Subject: Robot for inspecting live lines

We equip grid operators' line crews, and one of them wants to inspect high-voltage spans without switching them off. We need a cable-suspended inspection robot. It hangs from one live conductor, rolls along it, sends pictures of the conductor and the way ahead, and gets itself past the suspension clamps. We expect to take ten a year.

The conductors measure 15 to 28 mm across and slope up to 15° near the towers. Fittings are up to 300 mm long and hang up to 60 mm below the conductor. Between fittings we want at least 250 m an hour. We add our own self-powered sensors, 0.5 kg, inside the body.

Two people lift it onto the line from a bucket, so it should weigh no more than 10 kg without our sensors. Ready to roll, it must fit the van's rack: 1900 mm long, 750 mm high and 165 mm wide. It may spread wider while it passes a fitting.

The crew's battery stock is 12.8 V nominal, and a pack must change without tools. Work goes on at up to 35 °C, and a shower may catch the robot on its way home. There must be a stop that a hand can reach. If power fails or is cut, the robot must stay hung on the line.

This is a premium tool: reliability on the line comes before price, though we will not pay for tooling that ten a year can't carry. We understand that you run a general small-batch shop for machining, fabrication and printing, with outside suppliers for castings, mouldings, composites, gears, heat treatment, finishing and electronics.

## Design

## What the line asks

I design for 8 kg plus 0.5 kg of sensors: 8.5 × 9.81 = 83 N, taken as 90 N. During a crossing one wheel may carry nearly all of it. On 15° the robot pulls back with 90 × sin 15° = 23 N. The worst jerk is a wheel slipping under full load, about 60 N at a friction of 0.67.

Insulators rise from the clamps, so everything must pass below and beside the conductor. The wheels ride on top, and each must leave the line sideways.

## How it stays up while it lets go

A body hangs in the middle under one wheel. An arm at each end carries a unit with two wheels. The front unit, the centre wheel and the rear unit cross in turn.

| Choice | Alternative | Why it loses |
|---|---|---|
| Centre wheel between two end pairs | End pairs only | With one pair lifted, the weight hangs 593 mm outside the other: 83 N × 0.593 m = 49 N m, which wheels that only push down can't hold |
| Claws that turn about upright axes | Claws that hinge about the line | The wheel's overhang loads the hinge with 90 N × 47 mm = 4.2 N m; the small servo stalls at 2.5 |
| Shoulder with one direct and one 4:1 geared servo | Two direct servos | Together they stall at 16.8 N m, and the worst hold of about 13 takes 77% of that |

The robot is nearly symmetrical, so its weight hangs almost under the centre wheel. While an end unit is off, the body leans from square to the line by 6° plus the line's slope, and the weight moves between the wheels that still carry.

## Room for the clamp

The tightest moment is the front unit's landing on a 15° slope, leaned by 21° and lifted 30 mm. Along the line the shoulder lies at 133 cos 21° − 444 sin 21° = −35 mm from the centre wheel. The 522 mm arm, at 29°, adds 457, and the inner wheel sits 20 back from the wrist. Less two wheel radii of 29, 344 mm stays free.

To pass below, the unit lifts 30 mm, turns its claws out by 180° and drops 150 mm below running height. The wheel tops are then 73 mm under a 28 mm conductor.

## Shoulders, wrists and wheels

There are eleven large servos (8.4 N m at stall) and five small ones (2.5 N m). Continuous rating is a fifth of stall.

| Axis | Needs | Has |
|---|---|---|
| Shoulder, unit lifted | 1.5 kg at 0.61 m and 0.65 kg at 0.26 m: about 10.6 N m | 8.4 × (1 + 4 × 0.9) = 38.6 at stall, which the controller limits to half; 7.7 rated |
| Shoulder, centre wheel off | 24 N at 0.49 m plus the arm: about 13 N m | the same |
| Wrist | 1.5 kg at 0.09 m: 1.3 N m | 8.4 at stall, 1.7 rated |
| Wheel, slipping | 60 N × 20 mm = 1.2 N m | 2.4 at its current limit |

Both crossing loads exceed the shoulder's steady rating, so a crossing is a short effort. Once the centre claw is open, the body sinks 240 mm. The arms then stand at 58°, where their horizontal reach is only 275 mm.

The 16-tooth pinion and the sector, 19 teeth of a 64-tooth wheel, sit outside the far side wall. Both run on pins of one milled bridge, which fixes their 40 mm centres and keeps tooth force off the servo. The direct servo reads the arm's angle.

Rubber-sleeved stops limit the shoulder to between 21.7° below level and 72.5° above. The controller keeps within −20° and 70°.

Each wheel has a 40 mm root and a groove of 14.5 mm radius, which accepts a 28 mm conductor. At 45 rpm it rolls π × 40 × 45 = 5.65 m a minute. Its bearing sits inside the hub, 1 mm from the wheel's mid-plane and 20 mm from the servo's horn, so the horn takes a twentieth of the load.

## Claws that hold without current

A crossed roller ring on each swing servo takes the 4.2 N m overhang; its static rating is 17. If the loaded centre wheel slips, 60 N × 240 mm adds 14.4 N m along the line, and 90 N × 22 mm another 2. Together that makes about 17, with no margin. With the post leaned by 21°, 60 × cos 21° + 90 × sin 21° = 88 N pushes at 240 mm, which makes 21 N m and with the rest about 23: over the rating. The centre claw needs a ring rated for half as much again, 35 N m, in a larger housing, with stop pin and lock set further out. A pin stops the claw at 0 and 180°.

On a 15° span a wheel's share of the pull turns its claw with 23 / 5 × 47 mm = 0.22 N m. On the end claws a spring latch holds an estimated 0.45 N m or more, and the servo can still push through it. The leaning centre claw sees up to an estimated 2.9 N m, more than its servo can give. It has a solenoid lock whose spring holds a 3 mm bolt at 24.9 mm radius: 116 N, or 16 MPa in shear. If its wheel slips as well, that becomes 88 N × 47 mm = 4.1 N m, or 24 MPa. If power is cut while this claw is off, the sinking body drags the end units together, and a braked wheel can turn its claw with up to 45 N × 0.67 × 47 mm = 1.4 N m, which the latch can't hold. Such locks must replace the latches on the end claws, at the cost of four solenoids and two more cores in each lead.

## Body, mast and arms

The body is 300 × 120 mm: two sheet trusses joined by end panels, top plate and cross ties, with a floor between the panels. The open bays give access to plugs. The battery lies high, the electronics case below mid-height, and at least 75 mm of height between them is left for the customer's sensors. Loose, these could fall out through the open bays, so four M3 studs, 60 × 80 mm apart, rise from the case's roof and take feet up to 3 mm thick under their nuts. Midway between them sits the robot's inertial sensor, 4.5 mm high, which whatever is fixed there must clear.

The mast is a 33 × 6.35 mm plate with a welded rib. With the post leaned by 21°, a slipping wheel bends it with 88 N × 0.388 m = 34 N m at the foot: 34,100 / 1150 = 30 MPa, against a yield of about 65 where welding has annealed the 5052. Two dowels, 25.8 mm apart, lock the centre servo's holder: 88 × 264 / 25.8, about 900 N each. That puts 900 / (4 × 3.2) = 70 MPa on the mast's holes, where even annealed 5052 bears about 100.

The arms are windowed channels, 50 mm square. A rectangular cross tube joins each to its wide shoulder fork.

## Making ten a year

Flat and bent sheet carries most of the structure, since it needs no tooling. Milling is kept for seats, brackets and inserts that must locate other parts.

| Pieces | Material | Process and what it asks |
|---|---|---|
| Trusses, panels, top plate, floor, tray, case, cheeks, arm channels | 5052-H32 | Laser and brake; inside radius of one thickness, reliefs at corners |
| Mast, rib, foot | 5052-H32 | Laser, weld; precise holes made afterwards |
| Frame plates, post strips, doublers | 6061-T6 | Laser, kept flat |
| Holders, cradles, housings, brackets, gear bridges | 6061-T6 | Milled from bar; bridges hard anodised |
| Spools, carriers, hubs | 6061-T6 | Turned |
| Cross tubes; stop rods | 6063-T6; 7075-T6 | Sawn and drilled; turned |
| Wheel shafts | Stainless 303 | Turned, keyseat milled |
| Pinions, sectors | Stainless 420 | Hobbed, teeth hardened, bush seats ground |
| Latch springs; wipers | Spring steel 301; phosphor bronze | Laser; wipers also bent |
| Tyres | Conductive TPU | Moulded on the hub; the main tooling cost |
| Finger guards | ASA | Printed, hollow toward the panel |

Bought parts include servos, bearings, bushes, battery and dock, computer, cameras, radio, receiver and solenoid.

## Power, leads and the live conductor

The servos accept the pack's 10 to 14.6 V directly. The fused leads total 6 × 5.2 + 5 × 2.9 = 45.7 A, against the pack's 70 A. Leads of 4.5 and 5 mm run under the arm webs, with a loop at each end. A bronze wiper on each conductive tyre, with braids and lead screens, carries charging current past the bearings.

Two cameras look up at the conductor and one looks ahead. The electronics case is also the heat sink.

## Building and servicing

The trusses get their servos first, then close round the tray and its cross ties. Electronics, end panels and the top with its mast follow. Claws and traction units are built on the bench, and the arms go on next. Leads, lid, floor and battery come last. Before the servos are built in, silicone closes their seams and grease packs the 0.2 mm gaps behind their horns; their sockets are sealed once the plugs are in. The shoulder servos' upper plugs are reached through four holes in the top plate.

The battery enters through a side hatch, slides 7.5 mm onto its dock, drops behind two lips and is strapped.

## Check against the brief

| Target | Verdict |
|---|---|
| Conductors 15 to 28 mm | Met by the groove |
| Fittings 300 long, 60 below | Met on a straight line: 344 and 73 mm. At a clamp the line may turn down by up to 2 × 15° = 30°: the arms' angles and the room for that crossing must still be worked out |
| 15° slope | Torque met: 23 N × 20 mm = 0.46 N m, where a single wheel is rated for 1.7; grip on a wet conductor to be tested, and needs a friction of tan 15° = 0.27 |
| 250 m/h | Met: 339 at the servo's free speed, about 280 with the battery down to 10 V |
| 0.5 kg of sensors | Met: load, room, and four studs on the case's roof to hold them |
| 10 kg | To be tested: design mass 8 kg, but the loads taken for the shoulders add up to 8.7: 2 × 2.15 for arms and end units, 4.4 for the body |
| 1900 × 750 × 165 mm | Met: 1680 × 666 × 147, and the new locks and ring take only part of the 18 mm left; about 224 wide with claws open |
| 12.8 V, change without tools | Open: met only with packs that have the dock's blade socket. Does the crew's stock have it? If not, dock, tray and hatch must be matched to those packs |
| Pictures of the line and ahead | Upward view met: two 160° cameras look up from some 360 mm below the conductor; the forward view past the arm, and sending pictures over the telemetry radio, to be tested. The radio's data rate must first be set against the cameras' stream; if it falls short, a video radio must take its place |
| 35 °C | To be tested, also on the shoulder servos, which give up to 13 / 7.7 = 1.7 times their steady torque in a crossing; estimates for the processor's heat spreader are 55 °C at 7 W and 73 °C at 15 W |
| Shower | To be tested: covers shed rain, and the servos, which are bought unsealed, get silicone in their seams and sockets and grease behind their horns |
| Live line | Bonding to be tested at the crew's highest line voltage, which I have yet to ask |
| Stop in reach; stays hung without power | Button on the rear panel: met. Claws hold by latch and lock, but not surely in a power cut with the centre claw off: not met; the locks that replace the latches, and a power cut with the centre claw or a unit off the line, to be tested |
| Premium price, tooling that ten a year can carry | Not costed; the tyre's mould is the item to weigh, and its price must be set against 5 × 10 = 50 tyres a year |

Some weak spots remain open. Shoulder crossings are limited to some 15 s, and none starts while a shoulder servo is over 45 °C. The geared side's cheek would come near yield at full stall, so the controller limits torque to half. The servos have no brakes: with power cut, a lifted arm sinks onto its stop, and on 15° the wheels creep by an estimated 15 mm/s, or 54 m an hour. Can the crew allow that? If not, the wheels need brakes. Behind the stop rod, a sinking arm would press a finger against the end panel with 10.6 / 0.035 = 300 N, and a driven one with (38.6 / 2) / 0.035 = 550 N. A rounded guard, bonded to each panel, therefore fills that space to within 4.5 mm of the rod and 1 mm of its sleeves. Just past the guard's edges, where the sleeves land and the rod comes within some 7 mm of the top louvre, a finger may still be caught, perhaps with the same force. The guard needs a soft skirt that keeps fingers out there too, and a dummy finger must show that it does; until then hands stay off the panels from the top louvre upward. The main switch and the charging socket lie below it. Latch force depends on friction, so the tooth must stay greased until locks replace the latches. Until the larger one is in, the centre claw's roller ring passes its static rating if the fully loaded wheel slips.

## What must change before it goes on a line

The model that follows lacks four things. The centre claw's larger ring needs a housing, spool, stop pin and lock worked out round it. The end claws' locks need mirrored housings and feet for the inner claws, a way for the solenoids' leads past the swing servos, and four more outlets on the power board. The finger guards need their skirts. The battery's dock, tray and hatch may have to be matched to the crew's packs.

All four hold up its release; only the last falls away if the crew's packs prove to have the blade socket.

design.py (build123d, millimetres) builds the pieces and their assembly, and ends with product, the parts list, where each made piece names the folder of its shop programs. Its other words: bodies: what moves as one, the first standing still; joins: how the copies of a body hold; joints: a tree, each at 0 in the pose drawn; flexible: thin and springy; stops: copies that meet at the end of a range; couples: gears, screws, belts and cables; followers: pushed along until they touch; cables: drawn only; order: each copy with the way it comes from, and how far; show: about six seconds of the product at work; stands: false if it is held, hung or bolted down; limbs: a latch, tab or flap that bends as part of its piece; yearly: how many are made in a year; spec: the ratings, loads, sizes and flows of such a product; drives: what moves each axis; tools: tool points with their payload; tolerances: datums, sizes and fits that matter, by piece. Part 1 of 4:

FILE: design.py
"""A five-wheel robot that hangs under a live conductor, inspects it and climbs past its fittings.

X runs along the conductor (+X is the front), Y across it, Z up. The rear arm and traction unit are the front ones turned half round about Z;
both shoulders have their gears on the far side.
"""
import math
from collections import defaultdict

from build123d import *


def corners(x, y):
    return [(i * x, j * y) for i in (-1, 1) for j in (-1, 1)]


def pair(y, x=0):
    return [(x, -y), (x, y)]


def ring(d, count, x=0):
    return [(x + d / 2 * math.cos(2 * math.pi * k / count), d / 2 * math.sin(2 * math.pi * k / count)) for k in range(count)]


# Stock sheet and plate; every bend in aluminium has an inside radius of one thickness
SHIM, THIN, PLATE, STRIP, THICK, BLOCK = 0.3, 1.52, 2.28, 3.04, 4.76, 6.35
PITCH = {2: 0.4, 2.5: 0.45, 3: 0.5, 4: 0.7, 6: 1}
CLEAR = {2: 2.2, 2.5: 2.7, 3: 3.4, 4: 4.5}
CLINCH_HOLE = {2.5: 4.2, 3: 4.2, 4: 5.4}
SINK_M3, SINK_M2_5 = 6.8, 5.7  # 90 degree countersinks for ISO 10642 M3 and M2.5

# Large servo, Dynamixel MX-106: output along z, tail toward +x, heights from its middle plane
L_NOSE, L_TAIL, L_HALF, L_BODY = 13, 52.1, 20.1, 15
L_EAR, L_FACE, L_HORN, EAR = 20, 23, 26, 4
L_RAISED_END, L_RAISED_WIDE, L_RAISED_BEVEL = 43, 27, 1
L_EAR_X, L_EAR_Y, L_TAIL_EARS = (-4, 18, 40), 17.3, pair(11, 48.5)
L_EARS = [p for x in L_EAR_X for p in pair(L_EAR_Y, x)] + L_TAIL_EARS
L_HORN_D, L_CIRCLE, L_PILOT = 27, 22, 10
L_SOCKET_X, L_MOUTH, L_CASE_SCREWS = 6, 19.5, pair(14, 44.5)
L_SLOT = L_RAISED_WIDE + 0.6
HORN_GAP, PILOT_PLAY, IDLER_SEAT, IDLER_D, CAP_D = 0.2, 0.04, 1.5, 13, 15

# Small servo, Dynamixel MX-28, laid out likewise
S_NOSE, S_TAIL, S_HALF, S_BODY = 13, 37.6, 17.8, 12.5
S_EAR, S_FACE, S_HORN = 14.5, 17.75, 20.75
S_EAR_MID, S_EAR_PITCH, S_EAR_Y = 12, 17, 15
S_EAR_X = [S_EAR_MID + k * S_EAR_PITCH for k in (-1, 0, 1)]
S_HORN_D, S_CIRCLE, S_PILOT, S_PILOT_H = 22, 16, 8, 3.5
S_SOCKET_X, S_MOUTH, S_SOCKET_Z, S_NOTCH_X, S_COVER, SEAM = 23.5, 17, -5, S_EAR_MID + S_EAR_PITCH / 2, (15, 1.5), 0.6

# Axes
SHOULDER_X, SHOULDER_Z, ARM, RISE = 133, 193, 522, 23
CLAW_SWING = 180
CLAW_X = (1.5, 175.5)  # inner and outer claw, from the wrist
CLAW_Y = 47  # from the conductor's plane
CLAW_Z = 53  # middle of the swing servos, above the wrist
WHEEL_AHEAD = 22  # wheel axis from the claw's axis
# Each shoulder's near servo carries its cheek on the horn. The far one lies end for end, and turns the other cheek by a pinion and a sector
MODULE, PINION_TEETH, SECTOR_TEETH, PRESSURE_ANGLE, PINION_SHIFT, BACKLASH = 1, 16, 64, 20, 0.25, 0.1  # the sector's count is that of a whole wheel
GEAR_RATIO, GEAR_CENTRES = SECTOR_TEETH / PINION_TEETH, MODULE * (PINION_TEETH + SECTOR_TEETH) / 2
PINION_X = SHOULDER_X - GEAR_CENTRES
SOCKET_X = {-1: SHOULDER_X - L_SOCKET_X, 1: PINION_X + L_SOCKET_X}  # of the near and the far servo

# Box
BOX_X, BOX_H, PANEL_H = 150, 231, 233
BOX_Y = 60
END_X, TOP_Z = BOX_X - THIN, BOX_H - PLATE
BAY_X, BAYS, DIAGONAL = 127, ((12, 69), (89, 169)), 34
FLANGE, FLANGE_Y = 20, 47.5  # the trusses' flanges and the line of their nuts
END_FLANGE_TOP, END_NUT_Z, TOP_NUT_X = 168, (12, 84, 156), {-1: (-102, -45, 45, 102), 1: (-127, -45, 45, 127)}  # in the near and the far truss
TOP_SCREWS = [(x, side * FLANGE_Y) for side, row in TOP_NUT_X.items() for x in row]
PLUG_HOLES, PLUG_HOLE = [(way * x, side * 36) for way in (-1, 1) for side, x in SOCKET_X.items()], 22  # in the top plate, for a finger to each shoulder servo's upper socket
FLANGE_NOTCH, NOTCH_DEEP = {-1: (112, BOX_X), 1: (84, 114)}, 8.5  # under these holes: where it starts and ends
LIP_Y, LIP_NUT_Y = 38, 26  # end lips of floor, case and top plate
LIP, LIP_NUT, TOP_LIP_NUT, TOP_LIP_FROM = 16, 9.5, 12.5, 14
LOUVRE_Z, LOUVRE_LONG, LOUVRE_ANGLE = (56, 108, 160), 15, 38
LOUVRE_WIDE, LOUVRE_GAP = 64, 1.6
TIE_X, TIE_Z = 135.5, 167
TIE, TIE_SCREW_Y, TIE_THREAD = 8, 8, 7
GROMMET_Z, GROMMET_HOLE, GROMMET_ROOM = 226, (21, 8.5), 2  # above the stop rod's reach
CAMERA_Z, CAMERA_LENS_Y, CAMERA_SCREW_Y, CAMERA_LENS = 27.5, (-27, 0, 27), 14, 11
CAMERA, CAMERA_DEEP, LINE_CAMERA_X, LINE_CAMERA_DEEP = (76, 23), 18, 58, 11  # one looks ahead, two up at the conductor and the wheels
SWITCH_Z, SWITCH_Y, SWITCH_D, JACK_D = 125, 26, 12, 8
STOP_BUTTON_Z, STOP_CAP = 27.5, (22, 3)  # at the foot of the rear panel, where no arm reaches
AERIAL_X, AERIAL, AERIAL_DEEP, AERIAL_WINDOW, AERIAL_SOCKET_Y = 100, 32, 8, 24, 9  # the satellite receiver looks up through the top plate, the radio down through the floor
FLOOR_Y, FLOOR_RIM, FLOOR_WINDOWS, FLOOR_WINDOW_WIDE = 57.2, 11, ((-126, -8), (8, 76)), 80

# Battery and its tray, behind the top band. The pack has no leads: it goes in through a hatch in the far truss as far as the tray's high rim, slides back onto the
# blades of a dock, and drops behind two lips that keep it there. Its slots are open only downward, onto the pad, so that drips stay out and it comes out the same way
BATTERY, BATTERY_X, PAD, BATTERY_LIFT, BATTERY_SLIDE, BATTERY_PLAY, HATCH = (146, 92, 34), -6, 1, 4.8, 7.5, 0.3, (150, 35.5)
TRAY_Z, TRAY_RIM, TRAY_HIGH_RIM, TRAY_END_Y, TRAY_LIP_Y, TRAY_SLOT, FINGER_WINDOW = TIE_Z + TIE / 2, 7, 18, 28, (31, 43), (40, 32), (56, 60)
TRAY_Y, DOCK_X = BATTERY[1] / 2 + BATTERY_PLAY + THIN, BATTERY_X - BATTERY[0] / 2
DOCK, DOCK_SCREWS, DOCK_THREAD, BLADE_LONG, BLADE_Z = (12, 28, 30), pair(8, -6), 6, 5, (7, 19)
BLADES = {**{way * 10.5: 1.5 for way in (-1, 1)}, **{2.5 * (k - 2.5): 0.6 for k in range(6)}}  # y and thickness: two for the supply, and a pair each for charger, main switch and gauge
STRAP_X, STRAP_WIDE, STRAP = 45, 20, 1.5
BATTERY_Z = TRAY_Z + THIN + PAD

# Leads: diameters, and where each lies across the case, seen from its own end
HEAVY, LIGHT, USB, SIGNAL, TAIL, BRAID = 5, 4.5, 3, 2.5, 1.5, 1.2
SHOULDER_LANE, INNER_LANE, WRIST_LANE, OUTER_LANE, CENTRE_LANE = 39, -27, -15, 15, 27
SERVO_LANES = {-SHOULDER_LANE: HEAVY, INNER_LANE: LIGHT, WRIST_LANE: HEAVY, OUTER_LANE: LIGHT, SHOULDER_LANE: HEAVY}
STOP_LANE, GAUGE_LANE, BATTERY_LANE = CENTRE_LANE, -21, 3.6  # at the rear
PORTS = {"rear camera": (-21, USB), "radio": (-9, SIGNAL), "camera": (0, USB), "receiver": (9, SIGNAL), "front camera": (21, USB)}  # at the front
RUN_Z, PORT_Z = 72, 79.8
RISER_X, SECOND_RISER_X, BEHIND_TIE = 128.8, 134.2, 144  # they rise behind the corner posts

# Electronics case, behind the middle bar: a pan turned over, so that it sheds rain. The boards hang from its roof, and the lid shuts it from below
CASE_Z, LID_POST = 65, 22
CASE_X, CASE_Y, CASE_H = 142, 54.2, LID_POST + THIN
ROOF_Z = CASE_Z + CASE_H
LID_POSTS, LID_GAP, STUDS = corners(99, 33), 0.3, [(98, -45), (-98, 45)]  # the studs are for earthing
PAYLOAD_STUDS = corners(30, 40)  # these rise from the roof, and hold the customer's sensors
BULKHEAD_X, BULKHEAD, SLIT = 105, 8, 1  # foam across each end, which grips the leads
ROOF_SLOT_X, ROOF_SLOT, SENSOR_HOLE = 131, (14, 88), 9  # the leads come down outside the bulkheads, where the case is open below
POST_H, CAMERA_LEAD_X = 5, 136
BOARD_X, BOARD, BOARD_R, BOARD_T, BOARD_HOLES = -28, (96, 104), 2, 1.6, corners(22, 45.5)
SOCKET_PEG, SOCKET_PEG_D, WIDE_SOCKET_PEGS = 4.6, 3, (-2.36, 2.34)  # Micro-Fit 3.0 sockets along the board's front and rear edges; the computer's has eight pins and two pegs
SERVO_LAMP, LOGIC_LAMP, SIGHT_HOLE = (20, 14), (-9.5, -30), 6  # on the board, seen through the lid
LOCK_SOCKET, LOCK_SOCKET_H = (20, -21), 6  # JST PH, upright on the board
SERVO_PLUGS = [(edge, -edge * y, d) for edge in (1, -1) for y, d in SERVO_LANES.items()] + [(1, -CENTRE_LANE, LIGHT)]  # edge (1 is the front), y and lead
COMPUTER_X, COMPUTER, COMPUTER_T, COMPUTER_HOLES, COMPUTER_INLETS = 68, (55, 60), 1.4, corners(17, 26.5), (-9, 0, 9)
SENSOR = (20, 20, 4.5)
SPREADER, COMPUTER_PAD, CONVERTER_PAD, CONVERTER_PAD_AT = (44, 44, 2.5), (44, 44, 1.2), (24, 20, 4), (-2, -14)

# Mast
MAST_X, MAST_WIDE, MAST_TOP, MAST_SERVO_Z, RIB_TOP = -2, 33, 377, 353, 341
MAST_Y = L_EAR + PLATE  # its back face, in line with the frames' outsides
MAST_THICK, RIB_DEEP, RIB_TIP = BLOCK, 36.5, 6
# Two dowels, pressed into the mast's back, take the moment in the holder's face: 620 N each when the centre wheel slips at 16 N m, 47 MPa on their holes
DOWEL, DOWEL_LONG, DOWEL_IN, DOWELS = 4, 8, 3.5, [(way * 7.5, way * 10.5) for way in (-1, 1)]
DOWEL_CORE, DOWEL_TIGHT, DOWEL_SLIP, DOWEL_REAMED = DOWEL - 0.2, DOWEL - 0.02, DOWEL + 0.02, 3.8
FOOT_Y, FOOT_SIZE, FOOT_SCREWS, MAST_WINDOW = 5, (72, 70), corners(29, 26), (44, 56)
MAST_LEAD, MAST_SLOT, MAST_CLIP_Z = (3.5, 32), (16, 7), 272

# Arm: x from the shoulder
DEEP, CHEEK, CHEEK_TIP, CHEEK_STRAIGHT = 50, 76, 14, 67
CHEEK_WINDOW, WINDOW_R = (21, 64, 21), 3
ARM_WINDOW_X, ARM_WINDOW = (204, 341), (100, 30)
TUBE, TUBE_WALL, TUBE_R = 25, 3, 0.5
ARM_WIDE, BOLT, TAB_END, ACCESS = 50, 14, 7, 8.5
LEAD_HOLE, LEAD_SLOT, LEAD_Z = 16, (12.5, 19), 10  # each passes a servo plug before its split bush goes in
WEB_WINDOW, ARM_LIP = (100, 14), 11
INSERT, INSERT_R, INSERT_PLAY, INSERT_WINDOW = 9.5, 2, (0.3, 0.1), (19, 41, 5)  # one in each end of the channel, screwed to its web and lips
INSERT_SCREW_Y, INSERT_THREAD, CLOSE_M3 = 18.5, 5.5, 3.2
CHANNEL_FROM, CHANNEL_TO = CHEEK + TUBE, ARM - CHEEK - BLOCK
CHANNEL_SCREWS = [p for x in (CHANNEL_FROM + INSERT / 2, CHANNEL_TO - INSERT / 2) for p in pair(INSERT_SCREW_Y, x)]
CLIP, CLIP_BORE, CLIP_END = (12, 9, 1), 5.2, 76  # cable clips under the web
CLIP_Y, CLIP_SHIFT = {"inner": -17, "wrist": 11.6, "outer": 17.4}, {"inner": 0, "wrist": 7, "outer": -7}
CLIP_H = CLIP[2] + CLIP_BORE / 2
SHOULDER_SERVO_Y = BOX_Y - PLATE - L_EAR
HORN_Y = SHOULDER_SERVO_Y + L_HORN
TUBE_HALF = HORN_Y + PLATE
SHOULDER_BOLT_Y = SHOULDER_SERVO_Y + BOLT
ARM_CLIP_X = (CHANNEL_FROM + CLIP_END, (CHANNEL_FROM + CHANNEL_TO) / 2, CHANNEL_TO - CLIP_END)
# Padded stops on the cheeks: at the shoulder a rod, whose sleeves land on the end panel; at the wrist two studs, whose sleeves land on the frame's edge
# The rod is slim, so that it stays clear of the panel's screws and the leads while its sleeves give; an arm that is driven against them puts up to 1 kN on each end
STOP_AT, ROD_D, ROD_THREAD, STUD_D, STOP_STUD = (31.2, 14.8), 6, 8, 8, 8
SLEEVE_D, SLEEVE_GRIP, SLEEVE_LONG = 13, 0.3, 16  # stretched onto rod and studs
GUARD_R, GUARD_WALL = math.hypot(*STOP_AT) - SLEEVE_D / 2 - 1, 3  # keeps fingers out from behind the rod; the sleeves pass it with 1 to spare
MID_RISE = math.degrees(math.atan2(STOP_AT[1], STOP_AT[0]))  # halfway between the stops

# Shoulder gears, greased, outside the far truss and behind its top band. Both run on pins of one bridge, which keeps their distance and takes the teeth's force
# off the servo; the pinion floats in the hexagon of a driver on the horn. Heights from the far servo's middle plane
SECTOR_KEPT, SECTOR_WIDE, SECTOR_DOWEL, SECTOR_LOBE, GEAR_GAP = 19, THICK, 16.5, 4.5, 0.5  # teeth that it has; the dowel lies on the arm's axis
DRIVER_D, DRIVER_HEX, HEX_PLAY, HEX_LONG, PILOT_ROOM, PINION_FLOAT = 29.5, 12, 0.1, 2.2, (10.3, 2.5), 0.3
PINION_BUSH, SECTOR_BUSH, BUSH_TIGHT, BUSH_PLAY = (8, 6, 5), (10, 8, 8), 0.02, 0.06  # seat, bore and length, ISO 3547
SECTOR_PILOT = SECTOR_BUSH[0] + 0.07  # in the cheek, which the sector's bush centres
BRIDGE_H, BRIDGE_PLATE, BRIDGE_PIN, BRIDGE_PIN_R, BRIDGE_R, BRIDGE_BORE = 14.8, 3, 5.1, 0.4, 6.5, (6.5, 3)
BRIDGE_X, BRIDGE_Y, BRIDGE_CORNER = (-17, 51), (-23.5, 30), 18  # x from the pinion toward the shoulder, y up
HOOD_END, HOOD_NOSE, HOOD_HALF, LEG_X, LEG_FOOT = 12, 15.2, 20.2, 35, (-35.5, -58)  # a wall round the pinion, and a leg behind the corner post
BRIDGE_SCREWS = [(x, 24.5) for x in (-9, 5)] + [(42.5, y) for y in (-41, -52)]
BRIDGE_NUTS = [(way * (PINION_X + x), SHOULDER_Z + y) for way in (-1, 1) for x, y in BRIDGE_SCREWS]
BRIDGE_Z, PINION_Z = L_EAR + PLATE + BRIDGE_H, L_HORN + PLATE - HEX_LONG
PINION_LONG = BRIDGE_Z - BRIDGE_PLATE - PINION_FLOAT - PINION_Z

# Traction frame: x outward and z up from the wrist
FRAME_X, FRAME_Z = (-15, 215), (-28, 72)
FRAME_WINDOWS = ((66.5, 151.5, 28, 59), (66.5, 151.5, -17, 15), (171.5, 204.5, -17, 26))
PATTERN_OFF, LEAD_WINDOW_OFF, LEAD_WINDOW = 8, 10.5, (14, 27, 2.5)  # from the middle of a holder
ENTRY_CLIP, BAR_CLIPS = (36, 27), [(88, 21.5), (124, 21.5)]  # over the wrist servo, and behind the bar between the windows
FRAME_STRUT = (209.5, -22.5)  # a spacer bonded into the free corner
SPACER_D, SPACER_THREAD = 6, 7
HOLDER_LONG, HOLDER_FLANGE, HOLDER_REACH, HOLDER_NOTCH = 42, 3, 12, 7
HOLDER_WEB = CLAW_Y - MAST_Y - S_HALF - 0.4
HOLDER_SEAT, HOLDER_BORE = 3.7, 5  # under and round the screws' heads
HOLDER_SHIM = 5.4  # each servo has 0.3 of play in its holder or cradle, which a shim picked from 0.1 to 0.5 takes up

# Swing bearing: a crossed roller ring, 20 x 31 x 5, clamped on the horn by the spool and bonded in a housing on the servo's ears.
# Heights from the swing servo's middle plane
ROLLER_D, ROLLER_BORE, ROLLER_WIDE = 31, 20, 5  # RAU2005
ROLLER_TOP, FOOT_Z = S_HORN + ROLLER_WIDE, 27  # the foot bracket is raised to clear the ring and its housing
ROLLER_SEAT, SPOOL_NECK = ROLLER_D + 0.02, ROLLER_BORE - 0.01  # H7 with retaining compound, and h6
SPOOL_Z, SPOOL_D, SPIGOT_D, SPIGOT_H = S_HORN + 0.1, 22.5, 10, 1.5
HOUSING_NOSE, HOUSING_END, HOUSING_TOP = 17.3, 33, FOOT_Z - 0.2
HOUSING_HALF, HOUSING_STEP, HOUSING_TAIL, HOUSING_NOTCH, HOUSING_R = 21.5, 17, 20.5, 15.5, 2.2
HOUSING_LIP, HOUSING_LIP_D, HOUSING_RELIEF = 0.9, 27, 0.75  # over the ring, and over the servo's raised face
HOUSING_H, HOUSING_SEAT = HOUSING_TOP - S_EAR, HOUSING_TAIL + PLATE
HOUSING_SCREWS, LATCH_SCREWS = (pair(S_EAR_Y, x) for x in S_EAR_X[1:])

# Stop and latch: a pin in the claw's foot runs round the housing's nose from one shoulder to the other. On the end claws, which stay square to the conductor,
# it drops behind the tooth of a spring arm when shut. This lets go at about 0.5 N m: twice a wheel's share of the pull on the steepest span, and a fifth of what the swing servo gives
PIN, PIN_LONG, PIN_R, PIN_EAR, PIN_EAR_R = 3, 10, 20.5, 7, 3.2
LATCH_X, LATCH_HALF, LATCH_ROOT, LATCH_DEEP, LATCH_SLIT, LATCH_GAP = (25, 35), 19, 29.5, (3, 1.6), 2, 0.2
TOOTH, TOOTH_LAND, TOOTH_RAMP, TOOTH_FLANK, LATCH_LIFT = 1.1, 0.5, 20, 30, 1.8  # the pin comes in over the ramp, and is held by the flank
LATCH_Y = PIN_R + PIN / 2 + LATCH_GAP

# The centre claw leans under its load, which turns it open with up to 2.9 N m. It has a lock in place of the latch: a spring holds the bolt of a solenoid in a hole of
# the claw's foot, where it bears 115 N in shear. The bolt is drawn only with the wheel off the line and the claw pressed against its stop
LOCK_AT, LOCK_SIDE, LOCK_HOLE, LOCK_THREAD = (10.25, 22.7), 27.4, 3.4, 6
SOLENOID, LOCK_BOLT, LOCK_BOLT_LONG, LOCK_BITE, LOCK_STROKE = (9.5, 22), 3, 25, 3, 3.5

# Claw: origin on the spool, wheel toward +x and -y
POST, LONG_POST, BRACKET, LUG, BRACKET_H, BRACKET_BASE = 135.5, 232.5, 27.5, 7, 11, 3.5
POST_WIDE, STRIP_SCREW_Y, STRIP_SCREW_Z, POST_SLOT, POST_SLOT_END, POST_BAY = 30, 10, 6.5, 14, 20, 55
TIE_NOTCH_Z, TIE_NOTCH = 101, 3  # in the edges of the long strips, for the tie of the lead
STRIP_GAP = 0.5  # keeps the strips' cut ends off housing and cradle
FOOT_POCKET, CRADLE_SCREWS, CRADLE_THREAD, SINK_HOLE = 21, corners(10.2, 4.5), 7.5, 3.2
CRADLE_X, CRADLE_WEB, CRADLE_FLANGE, CRADLE_RIM = (-22, 16.5), 4, 3, 6.2

# Wheel: heights of hub and tyre from the groove, the others from the wheel servo's middle plane; the groove takes conductors of 15 to 28
WHEEL_D, HUB_FACE_D = 58, 28
WHEEL_WIDE, ROOT_D, GROOVE_R, HUB_D, TYRE_LIP = 32, 40, 14.5, 34, 2
WHEEL_FROM, WHEEL_TO = -WHEEL_WIDE / 2, WHEEL_WIDE / 2
BEARING_D, BEARING_BORE, BEARING_WIDE, BEARING_Z = 22, 10, 6, 43  # 6900-2RS, inside the hub under the groove, so that the horn takes a twentieth of the load
SPACER_RING, RING_BORE, COLLAR_D, SHAFT_FLANGE = 2, 10.1, 13, 2.5
HUB_FROM, HUB_TO = BEARING_Z + BEARING_WIDE + SPACER_RING - CLAW_Y, 14  # the keyed bore
HUB_MOUTH, HUB_MOUTH_TO, HUB_RECESS, HUB_DISH = 32, WHEEL_FROM + 1.8, 27.5, 26
KEY, KEY_LONG, KEY_Z, KEY_SEAT, KEY_TOP = 3, 8, 55.5, 1.8, 6.4  # DIN 6885 A 3 x 3 x 8
SHAFT_END, SHAFT_THREAD = CLAW_Y + HUB_TO - 0.5, 9
CARRIER_D, CARRIER_DISC, CARRIER_BELL, CARRIER_NOSE, CARRIER_LIP = 55, 6, 30.6, 26, 1
CARRIER_ROOM, CARRIER_ROOM_TO, CARRIER_BELL_TO, CARRIER_THROAT, CARRIER_LIP_D, LIP_GAP = 27.8, 30.4, 32, 23, 19, 0.3
CARRIER_SCREWS = [p for x in L_EAR_X[:2] for p in pair(L_EAR_Y, x)]
CARRIER_CHANNEL, CARRIER_RELIEF_X = L_SLOT + 1, WHEEL_AHEAD - CRADLE_X[1] - 0.5  # over the servo's raised face and the cradle's flange
RING_SEAT, SHAFT_SEAT, SHAFT_SLIP = BEARING_D + 0.02, BEARING_BORE, BEARING_BORE - 0.02  # H7 with retaining compound, js5 and f7
WASHER = (12, 4.3, 1.6)  # DIN 7349 M4
# A wiper under one of the carrier's screws presses on the tyre's side with 1.3 N
WIPER_SCREW, WIPER_WAY = CARRIER_SCREWS[2], 75
WIPER_WIDE, WIPER_FOOT, WIPER_TIP, WIPER_ANGLE, WIPER_R, WIPER_FREE = 6, 4, 3, 18, 0.6, 4
LEAD_IN = 0.3
CUT = Mode.SUBTRACT
LOW = (Align.CENTER, Align.CENTER, Align.MIN)
HIGH = (Align.CENTER, Align.CENTER, Align.MAX)
ONWARD = (Align.MIN, Align.CENTER)


# ---------------------------------------------------------------- features

def face(origin=(0, 0, 0), z=(0, 0, 1), x=(1, 0, 0)):
    return Plane(origin, x_dir=x, z_dir=z)


def holes(points, d, plane=Plane.XY, depth=THICK):
    with Locations(plane), Locations(*points):
        Hole(d / 2, depth)


def sunk_holes(points, d, sink, plane, depth):
    with Locations(plane), Locations(*points):
        CounterSinkHole(d / 2, sink / 2, depth, 90)


def drilled_depth(d, thread):
    return thread + 3 * PITCH[d]


def blind_holes(points, plane, d, deep, core, drilled):
    """Finished to d, in a deeper core hole that ends in the drill's point."""
    with Locations(plane), Locations(*points):
        Cylinder(d / 2, deep, align=HIGH, mode=CUT)
        Cylinder(core / 2, drilled, align=HIGH, mode=CUT)
        with Locations((0, 0, -drilled)):
            Cone(0, core / 2, core / 2 / math.tan(math.radians(59)), align=HIGH, mode=CUT)


def tapped_holes(points, d, plane, thread):
    """Blind threads, drilled three pitches deeper."""
    blind_holes(points, plane, d, thread, d - PITCH[d], drilled_depth(d, thread))


def windows(points, size, radius, plane=Plane.XY, depth=THICK):
    with BuildSketch(plane) as sketch:
        with Locations(*points):
            RectangleRounded(*size, radius)
    extrude(sketch.sketch, depth, both=True, mode=CUT)


def slot(point, size, depth):
    with BuildSketch() as sketch:
        with Locations(point):
            SlotOverall(max(size), min(size), rotation=90 * (size[1] > size[0]))
    extrude(sketch.sketch, depth, both=True, mode=CUT)


def block(x0, x1, y0, y1, z0, z1, mode=Mode.ADD):
    with Locations(((x0 + x1) / 2, (y0 + y1) / 2, (z0 + z1) / 2)):
        Box(abs(x1 - x0), abs(y1 - y0), abs(z1 - z0), mode=mode)


def bend(start, run, up, length, t, angle, leg, radius=None):
    """A bend and its leg. It starts on the sheet's outer face at `start`, where the sheet runs along `run`, and turns toward `up`."""
    a, inner = math.radians(angle), radius or t
    outer = inner + t
    on = lambda r, turn, out=0: (r * math.sin(turn) + out * math.cos(turn), outer - r * math.cos(turn) + out * math.sin(turn))
    with BuildSketch(face(start, Vector(run).cross(Vector(up)), run)) as sketch:
        with BuildLine():
            ThreePointArc(on(outer, 0), on(outer, a / 2), on(outer, a))
            Polyline(on(outer, a), on(outer, a, leg), on(inner, a, leg), on(inner, a))
            ThreePointArc(on(inner, a), on(inner, a / 2), on(inner, 0))
            Line(on(inner, 0), on(outer, 0))
        make_face()
    extrude(sketch.sketch, length / 2, both=True)


def flange(corner, run, up, length, t, high):
    """A square flange, by the middle of its outside corner."""
    bend(Vector(corner) - Vector(run) * 2 * t, run, up, length, t, 90, high - 2 * t)


def turned(profile):
    """A body of revolution about z, from (radius, z) corners."""
    with BuildSketch(Plane.XZ) as sketch:
        with BuildLine():
            Polyline(*profile, close=True)
        make_face()
    revolve(sketch.sketch, Axis.Z)


def servo_slot(x, y, way, depth, long=60):
    """The slot for a large servo's raised face, and its eight ear holes; its tail points along `way`."""
    windows([(x + way * (L_RAISED_END - long / 2 + 0.3), y)], (long, L_SLOT), 1, depth=depth)
    holes([(x + way * u, y + v) for u, v in L_EARS], CLEAR[2.5], depth=depth)


# ---------------------------------------------------------------- box

def truss(side):
    """x along the box, y up, z inward from its outer face."""
    flat_x, flat_z, (first, last) = END_X - 2 * PLATE, TOP_Z - 2 * PLATE, FLANGE_NOTCH[side]
    with BuildPart() as part:
        with BuildSketch() as sketch:
            with Locations((0, flat_z / 2)):
                Rectangle(2 * flat_x, flat_z)
            band = END_FLANGE_TOP + PLATE
            with Locations((0, (band + flat_z) / 2)):
                Rectangle(2 * END_X, flat_z - band)
            for low, high in BAYS:
                Polygon((-BAY_X, low), (BAY_X - DIAGONAL, high), (-BAY_X, high), align=None, mode=CUT)
                Polygon((DIAGONAL - BAY_X, low), (BAY_X, low), (BAY_X, high), align=None, mode=CUT)
            fillet([v for v in sketch.vertices() if abs(v.X) <= BAY_X], 0.5)
        extrude(amount=PLATE)
        flange((0, TOP_Z, 0), (0, 1, 0), (0, 0, 1), 2 * flat_x, PLATE, FLANGE)
        holes([(x, FLANGE_Y - BOX_Y) for x in TOP_NUT_X[side]], CLINCH_HOLE[3], face((0, TOP_Z, 0), (0, 1, 0)), PLATE)
        windows([(way * (first + last) / 2, -FLANGE) for way in (-1, 1)], (last - first, 2 * NOTCH_DEEP), 3, face((0, TOP_Z, 0), (0, 1, 0)), PLATE)
        for way in (-1, 1):
            flange((way * END_X, END_FLANGE_TOP / 2, 0), (way, 0, 0), (0, 0, 1), END_FLANGE_TOP, PLATE, FLANGE)
            holes([(z, BOX_Y - FLANGE_Y) for z in END_NUT_Z], CLINCH_HOLE[3], face((way * END_X, 0, 0), (1, 0, 0), (0, 1, 0)), PLATE)
            if side > 0:
                servo_slot(way * PINION_X, SHOULDER_Z, way, PLATE, L_HORN_D / 2 + L_RAISED_END + 0.6)
            else:
                servo_slot(way * SHOULDER_X, SHOULDER_Z, -way, PLATE)
            holes([(way * TIE_X, TIE_Z)], CLEAR[3], depth=PLATE)
    return part.part


def make_far_truss():
    with BuildPart() as part:
        add(truss(1))
        holes(BRIDGE_NUTS, CLINCH_HOLE[3], depth=PLATE)
        windows([(BATTERY_X + BATTERY_SLIDE, BATTERY_Z + BATTERY_LIFT + BATTERY[2] / 2)], HATCH, 3)
    return part.part


def make_near_truss():
    with BuildPart() as part:
        add(truss(-1))
        mirror(about=Plane.YZ, mode=Mode.REPLACE)
    return part.part


def doubler(bay):
    """Bonded behind a diagonal, so that it bears a hand's grip"""
    half = (bay[1] - bay[0]) / 2
    with BuildPart() as part:
        with BuildSketch() as sketch:
            Polygon((-BAY_X, -half), (DIAGONAL - BAY_X, -half), (BAY_X, half), (BAY_X - DIAGONAL, half), align=None)
            fillet(sketch.vertices(), 1)
        extrude(amount=STRIP)
    return part.part


def make_lower_doubler():
    return doubler(BAYS[0])


def make_upper_doubler():
    return doubler(BAYS[1])


PANEL_SCREWS = {
    "truss": [(y, z) for z in END_NUT_Z for y in (-FLANGE_Y, FLANGE_Y)],
    "floor": [(y, LIP_NUT) for y in (-LIP_NUT_Y, LIP_NUT_Y)],
    "case": [(y, ROOF_Z - LIP_NUT) for y in (-LIP_NUT_Y, LIP_NUT_Y)],
    "top": [(y, BOX_H - TOP_LIP_NUT) for y in (-LIP_NUT_Y, LIP_NUT_Y)],
}


def end_panel(openings):
    """x across the box, y up, z outward from its inner face; three louvres hang outward."""
    opening = LOUVRE_LONG + math.radians(LOUVRE_ANGLE) * 1.4 * THIN + LOUVRE_GAP
    with BuildPart() as part:
        with BuildSketch():
            with Locations((0, PANEL_H / 2)):
                RectangleRounded(2 * BOX_Y, PANEL_H, 1.5)
            with Locations(*[(0, z - (opening - THIN) / 2) for z in LOUVRE_Z]):
                RectangleRounded(LOUVRE_WIDE + 2 * LOUVRE_GAP, opening + THIN, 0.7, mode=CUT)
            with Locations(*[(0, z + THIN) for z in LOUVRE_Z]):
                Rectangle(LOUVRE_WIDE, 2 * THIN)
        extrude(amount=THIN)
        for z in LOUVRE_Z:
            bend((0, z, 0), (0, -1, 0), (0, 0, 1), LOUVRE_WIDE, THIN, LOUVRE_ANGLE, LOUVRE_LONG)
        holes(sum(PANEL_SCREWS.values(), []), CLEAR[3])
        slot((0, GROMMET_Z), GROMMET_HOLE, THIN)
        for points, d in openings:
            holes(points, d)
    return part.part


def make_front_panel():
    return end_panel([([(y, CAMERA_Z) for y in CAMERA_LENS_Y], CAMERA_LENS + 1), ([(y, CAMERA_Z) for y in (-CAMERA_SCREW_Y, CAMERA_SCREW_Y)], CLEAR[3])])


def make_rear_panel():
    return end_panel([([(-SWITCH_Y, SWITCH_Z), (0, STOP_BUTTON_Z)], SWITCH_D + 0.2), ([(SWITCH_Y, SWITCH_Z)], JACK_D + 0.2)])


def make_finger_guard():
    """x across the box, y up from the shoulder's axis, z outward from the end panel. It is round about that axis, and hollow toward the panel."""
    with BuildPart() as part:
        with Locations(face((0, 0, SHOULDER_X - BOX_X), (1, 0, 0), (0, 1, 0))):
            Cylinder(GUARD_R, 2 * BOX_Y)
            Cylinder(GUARD_R - GUARD_WALL, 2 * (BOX_Y - GUARD_WALL), mode=CUT)
        block(-BOX_X, BOX_X, -BOX_X, BOX_X, -BOX_X, 0, CUT)
    return part.part


def make_top_plate():
    """z = 0 is its top."""
    lip = LIP_Y - TOP_LIP_FROM
    with BuildPart() as part:
        with BuildSketch():
            RectangleRounded(2 * END_X, 2 * BOX_Y, 1.5)
            with Locations(*corners(END_X, LIP_Y - lip / 2)):
                RectangleRounded(6 * PLATE, lip + 2 * PLATE, 1, mode=CUT)
            with Locations(*corners(END_X - 3 * PLATE, LIP_Y - lip / 2)):
                Rectangle(2 * PLATE, lip)
            with Locations((-END_X, 0), (END_X, 0)):
                Rectangle(2 * GROMMET_ROOM, 2 * TOP_LIP_FROM, mode=CUT)
        extrude(amount=-PLATE)
        for x, y in corners(END_X, LIP_Y - lip / 2):
            flange((x, y, 0), (x / END_X, 0, 0), (0, 0, -1), lip, PLATE, TOP_LIP_NUT + 6.5)
        holes([(y, -TOP_LIP_NUT) for y in (-LIP_NUT_Y, LIP_NUT_Y)], CLINCH_HOLE[3], Plane.YZ, BOX_X)
        holes(TOP_SCREWS, CLEAR[3])
        holes([(MAST_X + x, FOOT_Y + y) for x, y in FOOT_SCREWS], CLEAR[4])
        windows([(MAST_X, FOOT_Y + 2)], (MAST_WINDOW[0], MAST_WINDOW[1] + 6), 4)
        windows([(AERIAL_X, 0)], (AERIAL_WINDOW + 1,) * 2, 2)
        holes(PLUG_HOLES, PLUG_HOLE)
        holes([(x, y) for x in (-LINE_CAMERA_X, LINE_CAMERA_X) for y in CAMERA_LENS_Y], CAMERA_LENS + 1)
        holes(corners(LINE_CAMERA_X, CAMERA_SCREW_Y), CLEAR[3])
    return part.part


def pan(half, rim):
    """A tray that spans the box: a rim along each side, and a lip with two nuts at each end."""
    block(-CASE_X, CASE_X, 2 * THIN - half, half - 2 * THIN, 0, THIN)
    block(2 * THIN - END_X, END_X - 2 * THIN, -LIP_Y, LIP_Y, 0, THIN)
    for way in (-1, 1):
        flange((0, way * half, 0), (0, way, 0), (0, 0, 1), 2 * CASE_X, THIN, rim)
        flange((way * END_X, 0, 0), (way, 0, 0), (0, 0, 1), 2 * LIP_Y, THIN, LIP)
    holes([(y, LIP_NUT) for y in (-LIP_NUT_Y, LIP_NUT_Y)], CLINCH_HOLE[3], Plane.YZ, BOX_X)


def make_floor():
    with BuildPart() as part:
        pan(FLOOR_Y, FLOOR_RIM)
        for first, last in FLOOR_WINDOWS:
            windows([((first + last) / 2, 0)], (last - first, FLOOR_WINDOW_WIDE), 8)
        windows([(AERIAL_X, 0)], (AERIAL_WINDOW + 1,) * 2, 2)
    return part.part


BOARD_POSTS = [(BOARD_X + x, y) for x, y in BOARD_HOLES]
COMPUTER_POSTS = [(COMPUTER_X + x, y) for x, y in COMPUTER_HOLES]
LAMPS = [(BOARD_X + x, y) for x, y in (SERVO_LAMP, LOGIC_LAMP)]


def make_case():
    """z from the top of its roof downward."""
    with BuildPart() as part:
        pan(CASE_Y, CASE_H)
        holes(LID_POSTS + BOARD_POSTS + COMPUTER_POSTS, CLINCH_HOLE[3])
        holes(STUDS + PAYLOAD_STUDS, 3)
        holes([(0, 0)], SENSOR_HOLE)
        windows([(-ROOF_SLOT_X, 0), (ROOF_SLOT_X, 0)], ROOF_SLOT, 6)
    return part.part


def make_lid():
    """It lies between the case's walls, and drains at its edges."""
    with BuildPart() as part:
        with BuildSketch():
            RectangleRounded(2 * (BULKHEAD_X + BULKHEAD), 2 * (CASE_Y - THIN - LID_GAP), 2)
        extrude(amount=THIN)
        holes(LID_POSTS, CLEAR[3])
        holes(LAMPS, SIGHT_HOLE)
    return part.part


def bulkhead(leads):
    """x across the case, y up from the lid; each lead is pushed up its slit into its hole."""
    with BuildPart() as part:
        with BuildSketch() as sketch:
            Rectangle(2 * (CASE_Y - THIN), LID_POST - THIN, align=(Align.CENTER, Align.MIN))
            fillet(sketch.vertices().group_by(Axis.Y)[-1], THIN)
            for y, z, d in [(y, RUN_Z, d) for y, d in SERVO_LANES.items()] + leads:
                with Locations((y, z - CASE_Z - THIN)):
                    Circle(d / 2, mode=CUT)
                    Rectangle(SLIT, LID_POST, align=(Align.CENTER, Align.MAX), mode=CUT)
        extrude(amount=BULKHEAD)
    return part.part


def make_front_bulkhead():
    return bulkhead([(CENTRE_LANE, RUN_Z, LIGHT), *[(y, PORT_Z, d) for y, d in PORTS.values()]])


def make_rear_bulkhead():
    return bulkhead([(STOP_LANE, RUN_Z, SIGNAL), (GAUGE_LANE, RUN_Z, SIGNAL), (-BATTERY_LANE, RUN_Z, HEAVY), (BATTERY_LANE, RUN_Z, HEAVY)])


def make_cross_tie():
    """Square bar along y, tapped M3 at both ends."""
    half = BOX_Y - PLATE
    with BuildPart() as part:
        Box(TIE, 2 * half, TIE)
        for way in (-1, 1):
            tapped_holes([(0, 0)], 3, face((0, way * half, 0), (0, way, 0)), TIE_THREAD)
        holes(pair(TIE_SCREW_Y), 3, depth=TIE)
    return part.part


def make_battery_tray():
    end, lips = TIE_X + TIE / 2, DOCK_X + BATTERY[0] + BATTERY_PLAY + THIN
    long, (first, last) = lips - 2 * THIN - DOCK_X, TRAY_LIP_Y
    with BuildPart() as part:
        with BuildSketch():
            with Locations((DOCK_X, 0)):
                Rectangle(long, 2 * (TRAY_Y - 2 * THIN), align=ONWARD)
            RectangleRounded(2 * end, 2 * TRAY_END_Y, 3)
        extrude(amount=THIN)
        for way, rim in ((-1, TRAY_HIGH_RIM), (1, TRAY_RIM)):
            flange((DOCK_X + long / 2, way * TRAY_Y, 0), (0, way, 0), (0, 0, 1), long, THIN, rim)
            flange((lips, way * (first + last) / 2, 0), (1, 0, 0), (0, 0, 1), last - first, THIN, TRAY_RIM)
            holes(pair(TIE_SCREW_Y, way * TIE_X), CLEAR[3])
            windows([(way * (TIE_X - TIE / 2 - TRAY_SLOT[0] / 2 + 0.3), 0)], TRAY_SLOT, 2)
        windows([(BATTERY_X, 0)], FINGER_WINDOW, 6)
        holes([(DOCK_X + x, y) for x, y in DOCK_SCREWS], CLOSE_M3)
    return part.part


def make_battery_pad():
    with BuildPart() as part:
        with BuildSketch():
            RectangleRounded(BATTERY[0] - 4, BATTERY[1] - 4, 4)
            RectangleRounded(*FINGER_WINDOW, 6, mode=CUT)
        extrude(amount=PAD)
    return part.part


def make_mast():
    """x along the box, y up from the foot, z toward the rib."""
    foot = TOP_Z
    with BuildPart() as part:
        with BuildSketch() as sketch:
            Rectangle(MAST_WIDE, MAST_TOP - foot, align=(Align.CENTER, Align.MIN))
            fillet(sketch.vertices().group_by(Axis.Y)[-1], 1.5)
        extrude(amount=MAST_THICK)
        holes([(x, MAST_SERVO_Z - foot + y) for x, y in ring(S_CIRCLE, 4)], 2.5, depth=MAST_THICK)
        blind_holes(DOWELS, face((0, MAST_SERVO_Z - foot, 0), (0, 0, -1)), DOWEL_TIGHT, DOWEL_REAMED, DOWEL_CORE, DOWEL_REAMED + 0.5)
    return part.part


def make_mast_rib():
    """x away from the mast, y up from the foot."""
    with BuildPart() as part:
        with BuildSketch():
            Polygon((0, 0), (RIB_DEEP, 0), (RIB_DEEP, 4), (RIB_TIP, RIB_TOP - TOP_Z), (0, RIB_TOP - TOP_Z), align=None)
        extrude(amount=STRIP)
    return part.part


def make_mast_foot():
    with BuildPart() as part:
        with BuildSketch():
            RectangleRounded(*FOOT_SIZE, 5)
        extrude(amount=THICK)
        holes(FOOT_SCREWS, 4)
        slot((MAST_LEAD[0] - MAST_X, MAST_LEAD[1] - FOOT_Y), MAST_SLOT, THICK)
    return part.part


# ---------------------------------------------------------------- arm

def make_fork_cheek(out=0):
    """The pivot is the origin; z = 0 lies on the horn, or so far out from it, and the flange reaches in toward the arm's middle."""
    flat = CHEEK - 2 * PLATE
    first, last, wide = CHEEK_WINDOW
    touch = math.atan2(DEEP / 2, CHEEK_STRAIGHT) + math.acos(CHEEK_TIP / math.hypot(CHEEK_STRAIGHT, DEEP / 2))
    x, y = CHEEK_TIP * math.cos(touch), CHEEK_TIP * math.sin(touch)
    with BuildPart() as part:
        with BuildSketch():
            with BuildLine():
                Polyline((x, -y), (CHEEK_STRAIGHT, -DEEP / 2), (flat, -DEEP / 2), (flat, DEEP / 2), (CHEEK_STRAIGHT, DEEP / 2), (x, y))
                ThreePointArc((x, y), (-CHEEK_TIP, 0), (x, -y))
            make_face()
        extrude(amount=PLATE)
        flange((CHEEK, 0, PLATE), (1, 0, 0), (0, 0, -1), DEEP, PLATE, L_HORN + out + PLATE - TAB_END)
        windows([((first + last) / 2, 0)], (last - first, wide), WINDOW_R)
        holes([(0, 0)], L_PILOT)
        holes(ring(L_CIRCLE, 8), CLEAR[2.5])
        holes([STOP_AT], CLOSE_M3)
        holes([(y, BOLT - L_HORN - out) for y in (-BOLT, BOLT)], CLINCH_HOLE[4], Plane.YZ.offset(CHEEK))
    return part.part


def make_mirrored_fork_cheek():
    with BuildPart() as part:
        add(make_fork_cheek())
        mirror(about=Plane.XZ, mode=Mode.REPLACE)
    return part.part

def make_sector_cheek():
    """A shoulder's far cheek: it stands out so that the sector clears the pinion's driver, and has the stop's hole for either arm"""
    with BuildPart() as part:
        add(make_fork_cheek(out=GEAR_GAP))
        holes([(0, 0)], SECTOR_PILOT)
        holes([(STOP_AT[0], -STOP_AT[1])], CLOSE_M3)
        holes([(SECTOR_DOWEL, 0)], DOWEL_SLIP)
    return part.part


def polar(r, degrees):
    return r * math.cos(math.radians(degrees)), r * math.sin(math.radians(degrees))


def tip_radius(teeth, shift):
    return MODULE * (teeth / 2 + 1 + shift)


def tooth_gaps(teeth, shift, count, first):
    """Involute gaps, a pitch apart from the angle `first` on; each gear has half of the backlash."""
    pitch, angle, outside = MODULE * teeth / 2, math.radians(PRESSURE_ANGLE), tip_radius(teeth, shift) + MODULE / 4
    base, root = pitch * math.cos(angle), pitch + MODULE * (shift - 1.25)
    involute = lambda r: math.tan(math.acos(base / r)) - math.acos(base / r)
    gap = MODULE * (math.pi / 2 - 2 * shift * math.tan(angle)) + BACKLASH / 2
    half, start = lambda r: math.degrees(gap / pitch / 2 + involute(r) - involute(pitch)), max(base, root)
    flank = [polar(r, half(r)) for r in (start + (outside - start) * k / 5 for k in range(6))]
    with BuildSketch() as one:
        with BuildLine() as line:
            Spline(*flank)
            Polyline((root, 0), *[polar(root, half(start))] * (root < base), flank[0])
            Line(flank[-1], (outside, 0))
            mirror(line.line, about=Plane.XZ)
        make_face()
    with BuildSketch() as sketch:
        with PolarLocations(0, count, first, 360 * count / teeth):
            add(one.sketch)
    return sketch.sketch


# The sector's x runs through its middle tooth, which meets the pinion halfway between the stops
SECTOR_HALF, ARM_WAY = 180 * SECTOR_KEPT / SECTOR_TEETH, 180 - MID_RISE
SECTOR_SCREWS, SECTOR_DOWEL_AT = [polar(L_CIRCLE / 2, ARM_WAY + 45 * k) for k in range(8)], polar(SECTOR_DOWEL, ARM_WAY)


def sector_plan():
    """A fan that runs into the round of the cheek's tip, and on to a lobe for the dowel."""
    tip = tip_radius(SECTOR_TEETH, -PINION_SHIFT)
    fan, lobe = SECTOR_HALF + math.degrees(math.acos(CHEEK_TIP / tip)), math.degrees(math.acos((CHEEK_TIP - SECTOR_LOBE) / SECTOR_DOWEL))
    on_lobe = lambda turn: Vector(SECTOR_DOWEL_AT) + Vector(polar(SECTOR_LOBE, ARM_WAY + turn))
    with BuildSketch() as sketch:
        with BuildLine():
            ThreePointArc(polar(tip, -SECTOR_HALF), (tip, 0), polar(tip, SECTOR_HALF))
            Line(polar(tip, SECTOR_HALF), on_lobe(-lobe))
            ThreePointArc(on_lobe(-lobe), on_lobe(0), on_lobe(lobe))
            Line(on_lobe(lobe), polar(CHEEK_TIP, ARM_WAY + lobe))
            RadiusArc(polar(CHEEK_TIP, ARM_WAY + lobe), polar(CHEEK_TIP, -fan), -CHEEK_TIP)
            Line(polar(CHEEK_TIP, -fan), polar(tip, -SECTOR_HALF))
        make_face()
    return sketch.sketch


def make_sector():
    """It is turned over for the rear arm."""
    with BuildPart() as part:
        extrude(sector_plan(), SECTOR_WIDE, dir=(0, 0, 1))
        extrude(tooth_gaps(SECTOR_TEETH, -PINION_SHIFT, SECTOR_KEPT + 1, -SECTOR_HALF), SECTOR_WIDE, both=True, mode=CUT)
        holes([(0, 0)], SECTOR_BUSH[0], depth=SECTOR_WIDE)
        holes(SECTOR_SCREWS, 2.5, depth=SECTOR_WIDE)
        holes([SECTOR_DOWEL_AT], DOWEL_TIGHT, depth=SECTOR_WIDE)
    return part.part


def hexagon(flats):
    with BuildSketch() as sketch:
        RegularPolygon(flats / 2, 6, major_radius=False)
    return sketch.sketch


def make_pinion():
    """z from the end of its hexagon, which is hollow over the horn's pilot; a gap lies on x."""
    with BuildPart() as part:
        with Locations((0, 0, HEX_LONG)):
            Cylinder(tip_radius(PINION_TEETH, PINION_SHIFT), PINION_LONG - HEX_LONG, align=LOW)
        extrude(tooth_gaps(PINION_TEETH, PINION_SHIFT, PINION_TEETH, 0), PINION_LONG, both=True, mode=CUT)
        extrude(hexagon(DRIVER_HEX - HEX_PLAY), HEX_LONG)
        with Locations(face(z=(0, 0, -1))):
            CounterBoreHole(PINION_BUSH[0] / 2, PILOT_ROOM[0] / 2, PILOT_ROOM[1], PINION_LONG)
    return part.part


def make_pinion_driver():
    """Its four screws are sunk, so that the sector passes over them, and centre it on the horn."""
    with BuildPart() as part:
        Cylinder(DRIVER_D / 2, PLATE, align=LOW)
        extrude(hexagon(DRIVER_HEX), PLATE, mode=CUT)
        sunk_holes(ring(L_CIRCLE, 4), CLEAR[2.5], SINK_M2_5, Plane.XY.offset(PLATE), PLATE)
    return part.part


BRIDGE_PINS = {0: PINION_BUSH[1] - BUSH_PLAY, GEAR_CENTRES: SECTOR_BUSH[1] - BUSH_PLAY}


def bridge_plan():
    (nose, end), (low, high) = BRIDGE_X, BRIDGE_Y
    with BuildSketch() as sketch:
        Polygon((nose, low), (LEG_X, low), (LEG_X, LEG_FOOT[1]), (end, LEG_FOOT[1]), (end, high - BRIDGE_CORNER), (end - BRIDGE_CORNER, high), (nose, high), align=None)
        fillet(sketch.vertices(), BRIDGE_R)
    return sketch.sketch


def make_gear_bridge():
    """z inward from its outer face. It stands on the wall round the pinion, which keeps off rain and fingers, and on the foot of its leg."""
    with BuildPart() as part:
        extrude(bridge_plan(), BRIDGE_H)
        with BuildSketch(Plane.XY.offset(BRIDGE_PLATE)):
            with Locations((-HOOD_NOSE, 0)):
                RectangleRounded(BRIDGE_X[1], 2 * HOOD_HALF, BRIDGE_R, align=ONWARD)
            with Locations((HOOD_END, 0)):
                Rectangle(BRIDGE_X[1], -2 * LEG_FOOT[0], align=ONWARD)
        extrude(amount=BRIDGE_H, mode=CUT)
        for x, d in BRIDGE_PINS.items():
            with Locations((x, 0, BRIDGE_PLATE)):
                Cylinder(d / 2, BRIDGE_PIN, align=LOW)
            root, tip = part.edges().filter_by(GeomType.CIRCLE).filter_by(lambda e: abs(e.radius - d / 2) < 0.001).sort_by(Axis.Z)
            chamfer(tip, LEAD_IN)
            fillet(root, BRIDGE_PIN_R)
        with Locations(*[face((*p, 0), (0, 0, -1)) for p in BRIDGE_SCREWS]):
            CounterBoreHole(CLEAR[3] / 2, BRIDGE_BORE[0] / 2, BRIDGE_BORE[1], BRIDGE_H)
    return part.part


def make_mirrored_gear_bridge():
    with BuildPart() as part:
        add(make_gear_bridge())
        mirror(about=Plane.XZ, mode=Mode.REPLACE)
    return part.part


def spacer(across, long, d, thread):
    """Round bar, tapped at both ends."""
    r = across / 2
    with BuildPart() as part:
        turned([(0, 0), (r - LEAD_IN, 0), (r, LEAD_IN), (r, long - LEAD_IN), (r - LEAD_IN, long), (0, long)])
        tapped_holes([(0, 0)], d, face((0, 0, long)), thread)
        tapped_holes([(0, 0)], d, face(z=(0, 0, -1)), thread)
    return part.part


def make_stop_rod():
    return spacer(ROD_D, 2 * HORN_Y + GEAR_GAP, 3, ROD_THREAD)


def make_cross_tube():
    """Box section along y; each screw's head lies inside it, behind an access hole."""
    with BuildPart() as part:
        with BuildSketch(Plane.XZ):
            RectangleRounded(TUBE, DEEP, TUBE_R)
            Rectangle(TUBE - 2 * TUBE_WALL, DEEP - 2 * TUBE_WALL, mode=CUT)
        extrude(amount=TUBE_HALF, both=True)
        for way, y in ((-1, SHOULDER_BOLT_Y), (1, BOLT)):
            holes(corners(y, BOLT), CLEAR[4], Plane.YZ.offset(way * TUBE / 2))
            holes(corners(y, BOLT), ACCESS, Plane.YZ.offset(-way * TUBE / 2))
        holes([(0, LEAD_Z)], LEAD_HOLE, Plane.YZ, TUBE)
    return part.part


def make_arm_channel():
    """Web on top, and a windowed leg with a lip on each side."""
    middle, long, half = (CHANNEL_FROM + CHANNEL_TO) / 2, CHANNEL_TO - CHANNEL_FROM, ARM_WIDE / 2
    with BuildPart() as part:
        block(CHANNEL_FROM, CHANNEL_TO, 2 * THIN - half, half - 2 * THIN, DEEP / 2 - THIN, DEEP / 2)
        for way in (-1, 1):
            flange((middle, way * half, DEEP / 2), (0, way, 0), (0, 0, -1), long, THIN, DEEP - 2 * THIN)
            flange((middle, way * half, -DEEP / 2), (0, 0, -1), (0, -way, 0), long, THIN, ARM_LIP)
        windows([(x, 0) for x in ARM_WINDOW_X], ARM_WINDOW, WINDOW_R, Plane.XZ, ARM_WIDE)
        windows([(x, 0) for x in ARM_WINDOW_X], WEB_WINDOW, WINDOW_R, Plane.XY.offset(DEEP / 2))
        holes(CHANNEL_SCREWS, CLOSE_M3, depth=DEEP)
    return part.part


INSERT_SIZE = (ARM_WIDE - 2 * THIN - INSERT_PLAY[0], DEEP - 2 * THIN - INSERT_PLAY[1])


def insert(bolt_hole):
    """x across the arm, y up; the chamfered face goes into the channel first."""
    with BuildPart() as part:
        with BuildSketch():
            RectangleRounded(*INSERT_SIZE, INSERT_R)
        extrude(amount=INSERT)
        chamfer(part.edges().group_by(Axis.Z)[-1], LEAD_IN)
        windows([(0, 0)], INSERT_WINDOW[:2], INSERT_WINDOW[2], depth=INSERT)
        holes(corners(BOLT, BOLT), bolt_hole, depth=INSERT)
        for way in (-1, 1):
            tapped_holes([(-INSERT_SCREW_Y, 0), (INSERT_SCREW_Y, 0)], 3, face((0, way * INSERT_SIZE[1] / 2, INSERT / 2), (0, way, 0)), INSERT_THREAD)
    return part.part


def make_shoulder_insert():
    return insert(4)


def make_wrist_insert():
    return insert(CLEAR[4])


def make_wrist_block():
    with BuildPart() as part:
        with BuildSketch():
            RectangleRounded(2 * (L_HORN + PLATE), DEEP, 2)
        extrude(amount=BLOCK)
        holes(corners(BOLT, BOLT), CLEAR[4], depth=BLOCK)
        slot((0, LEAD_Z), LEAD_SLOT, BLOCK)
    return part.part


# ---------------------------------------------------------------- traction frame

HOLDERS = [(x + S_EAR_MID, way) for x, way in zip(CLAW_X, (-1, 1))]  # middle, and the side that it is on
PATTERNS = [[(u, CLAW_Z + v) for u, v in ring(S_CIRCLE, 4, x + way * PATTERN_OFF)] for x, way in HOLDERS]


def make_frame_plate():
    """x outward and y up from the wrist."""
    with BuildPart() as part:
        with BuildSketch():
            with Locations((sum(FRAME_X) / 2, sum(FRAME_Z) / 2)):
                RectangleRounded(FRAME_X[1] - FRAME_X[0], FRAME_Z[1] - FRAME_Z[0], 1)
        extrude(amount=PLATE)
        for x0, x1, z0, z1 in FRAME_WINDOWS:
            windows([((x0 + x1) / 2, (z0 + z1) / 2)], (x1 - x0, z1 - z0), 1.5)
        windows([(x - way * LEAD_WINDOW_OFF, CLAW_Z) for x, way in HOLDERS], LEAD_WINDOW[:2], LEAD_WINDOW[2])
        holes(sum(PATTERNS, []), CLEAR[2.5])
        servo_slot(0, 0, 1, PLATE)
    return part.part


def make_frame_spacer():
    return spacer(SPACER_D, 2 * L_EAR, 2.5, SPACER_THREAD)


HOLDER_HIGH, HOLDER_EAR_Z = CLAW_Y - MAST_Y - HOLDER_REACH, CLAW_Y - MAST_Y - S_EAR_Y
HOLDER_DOWELS = [(PATTERN_OFF + x, y) for x, y in DOWELS]
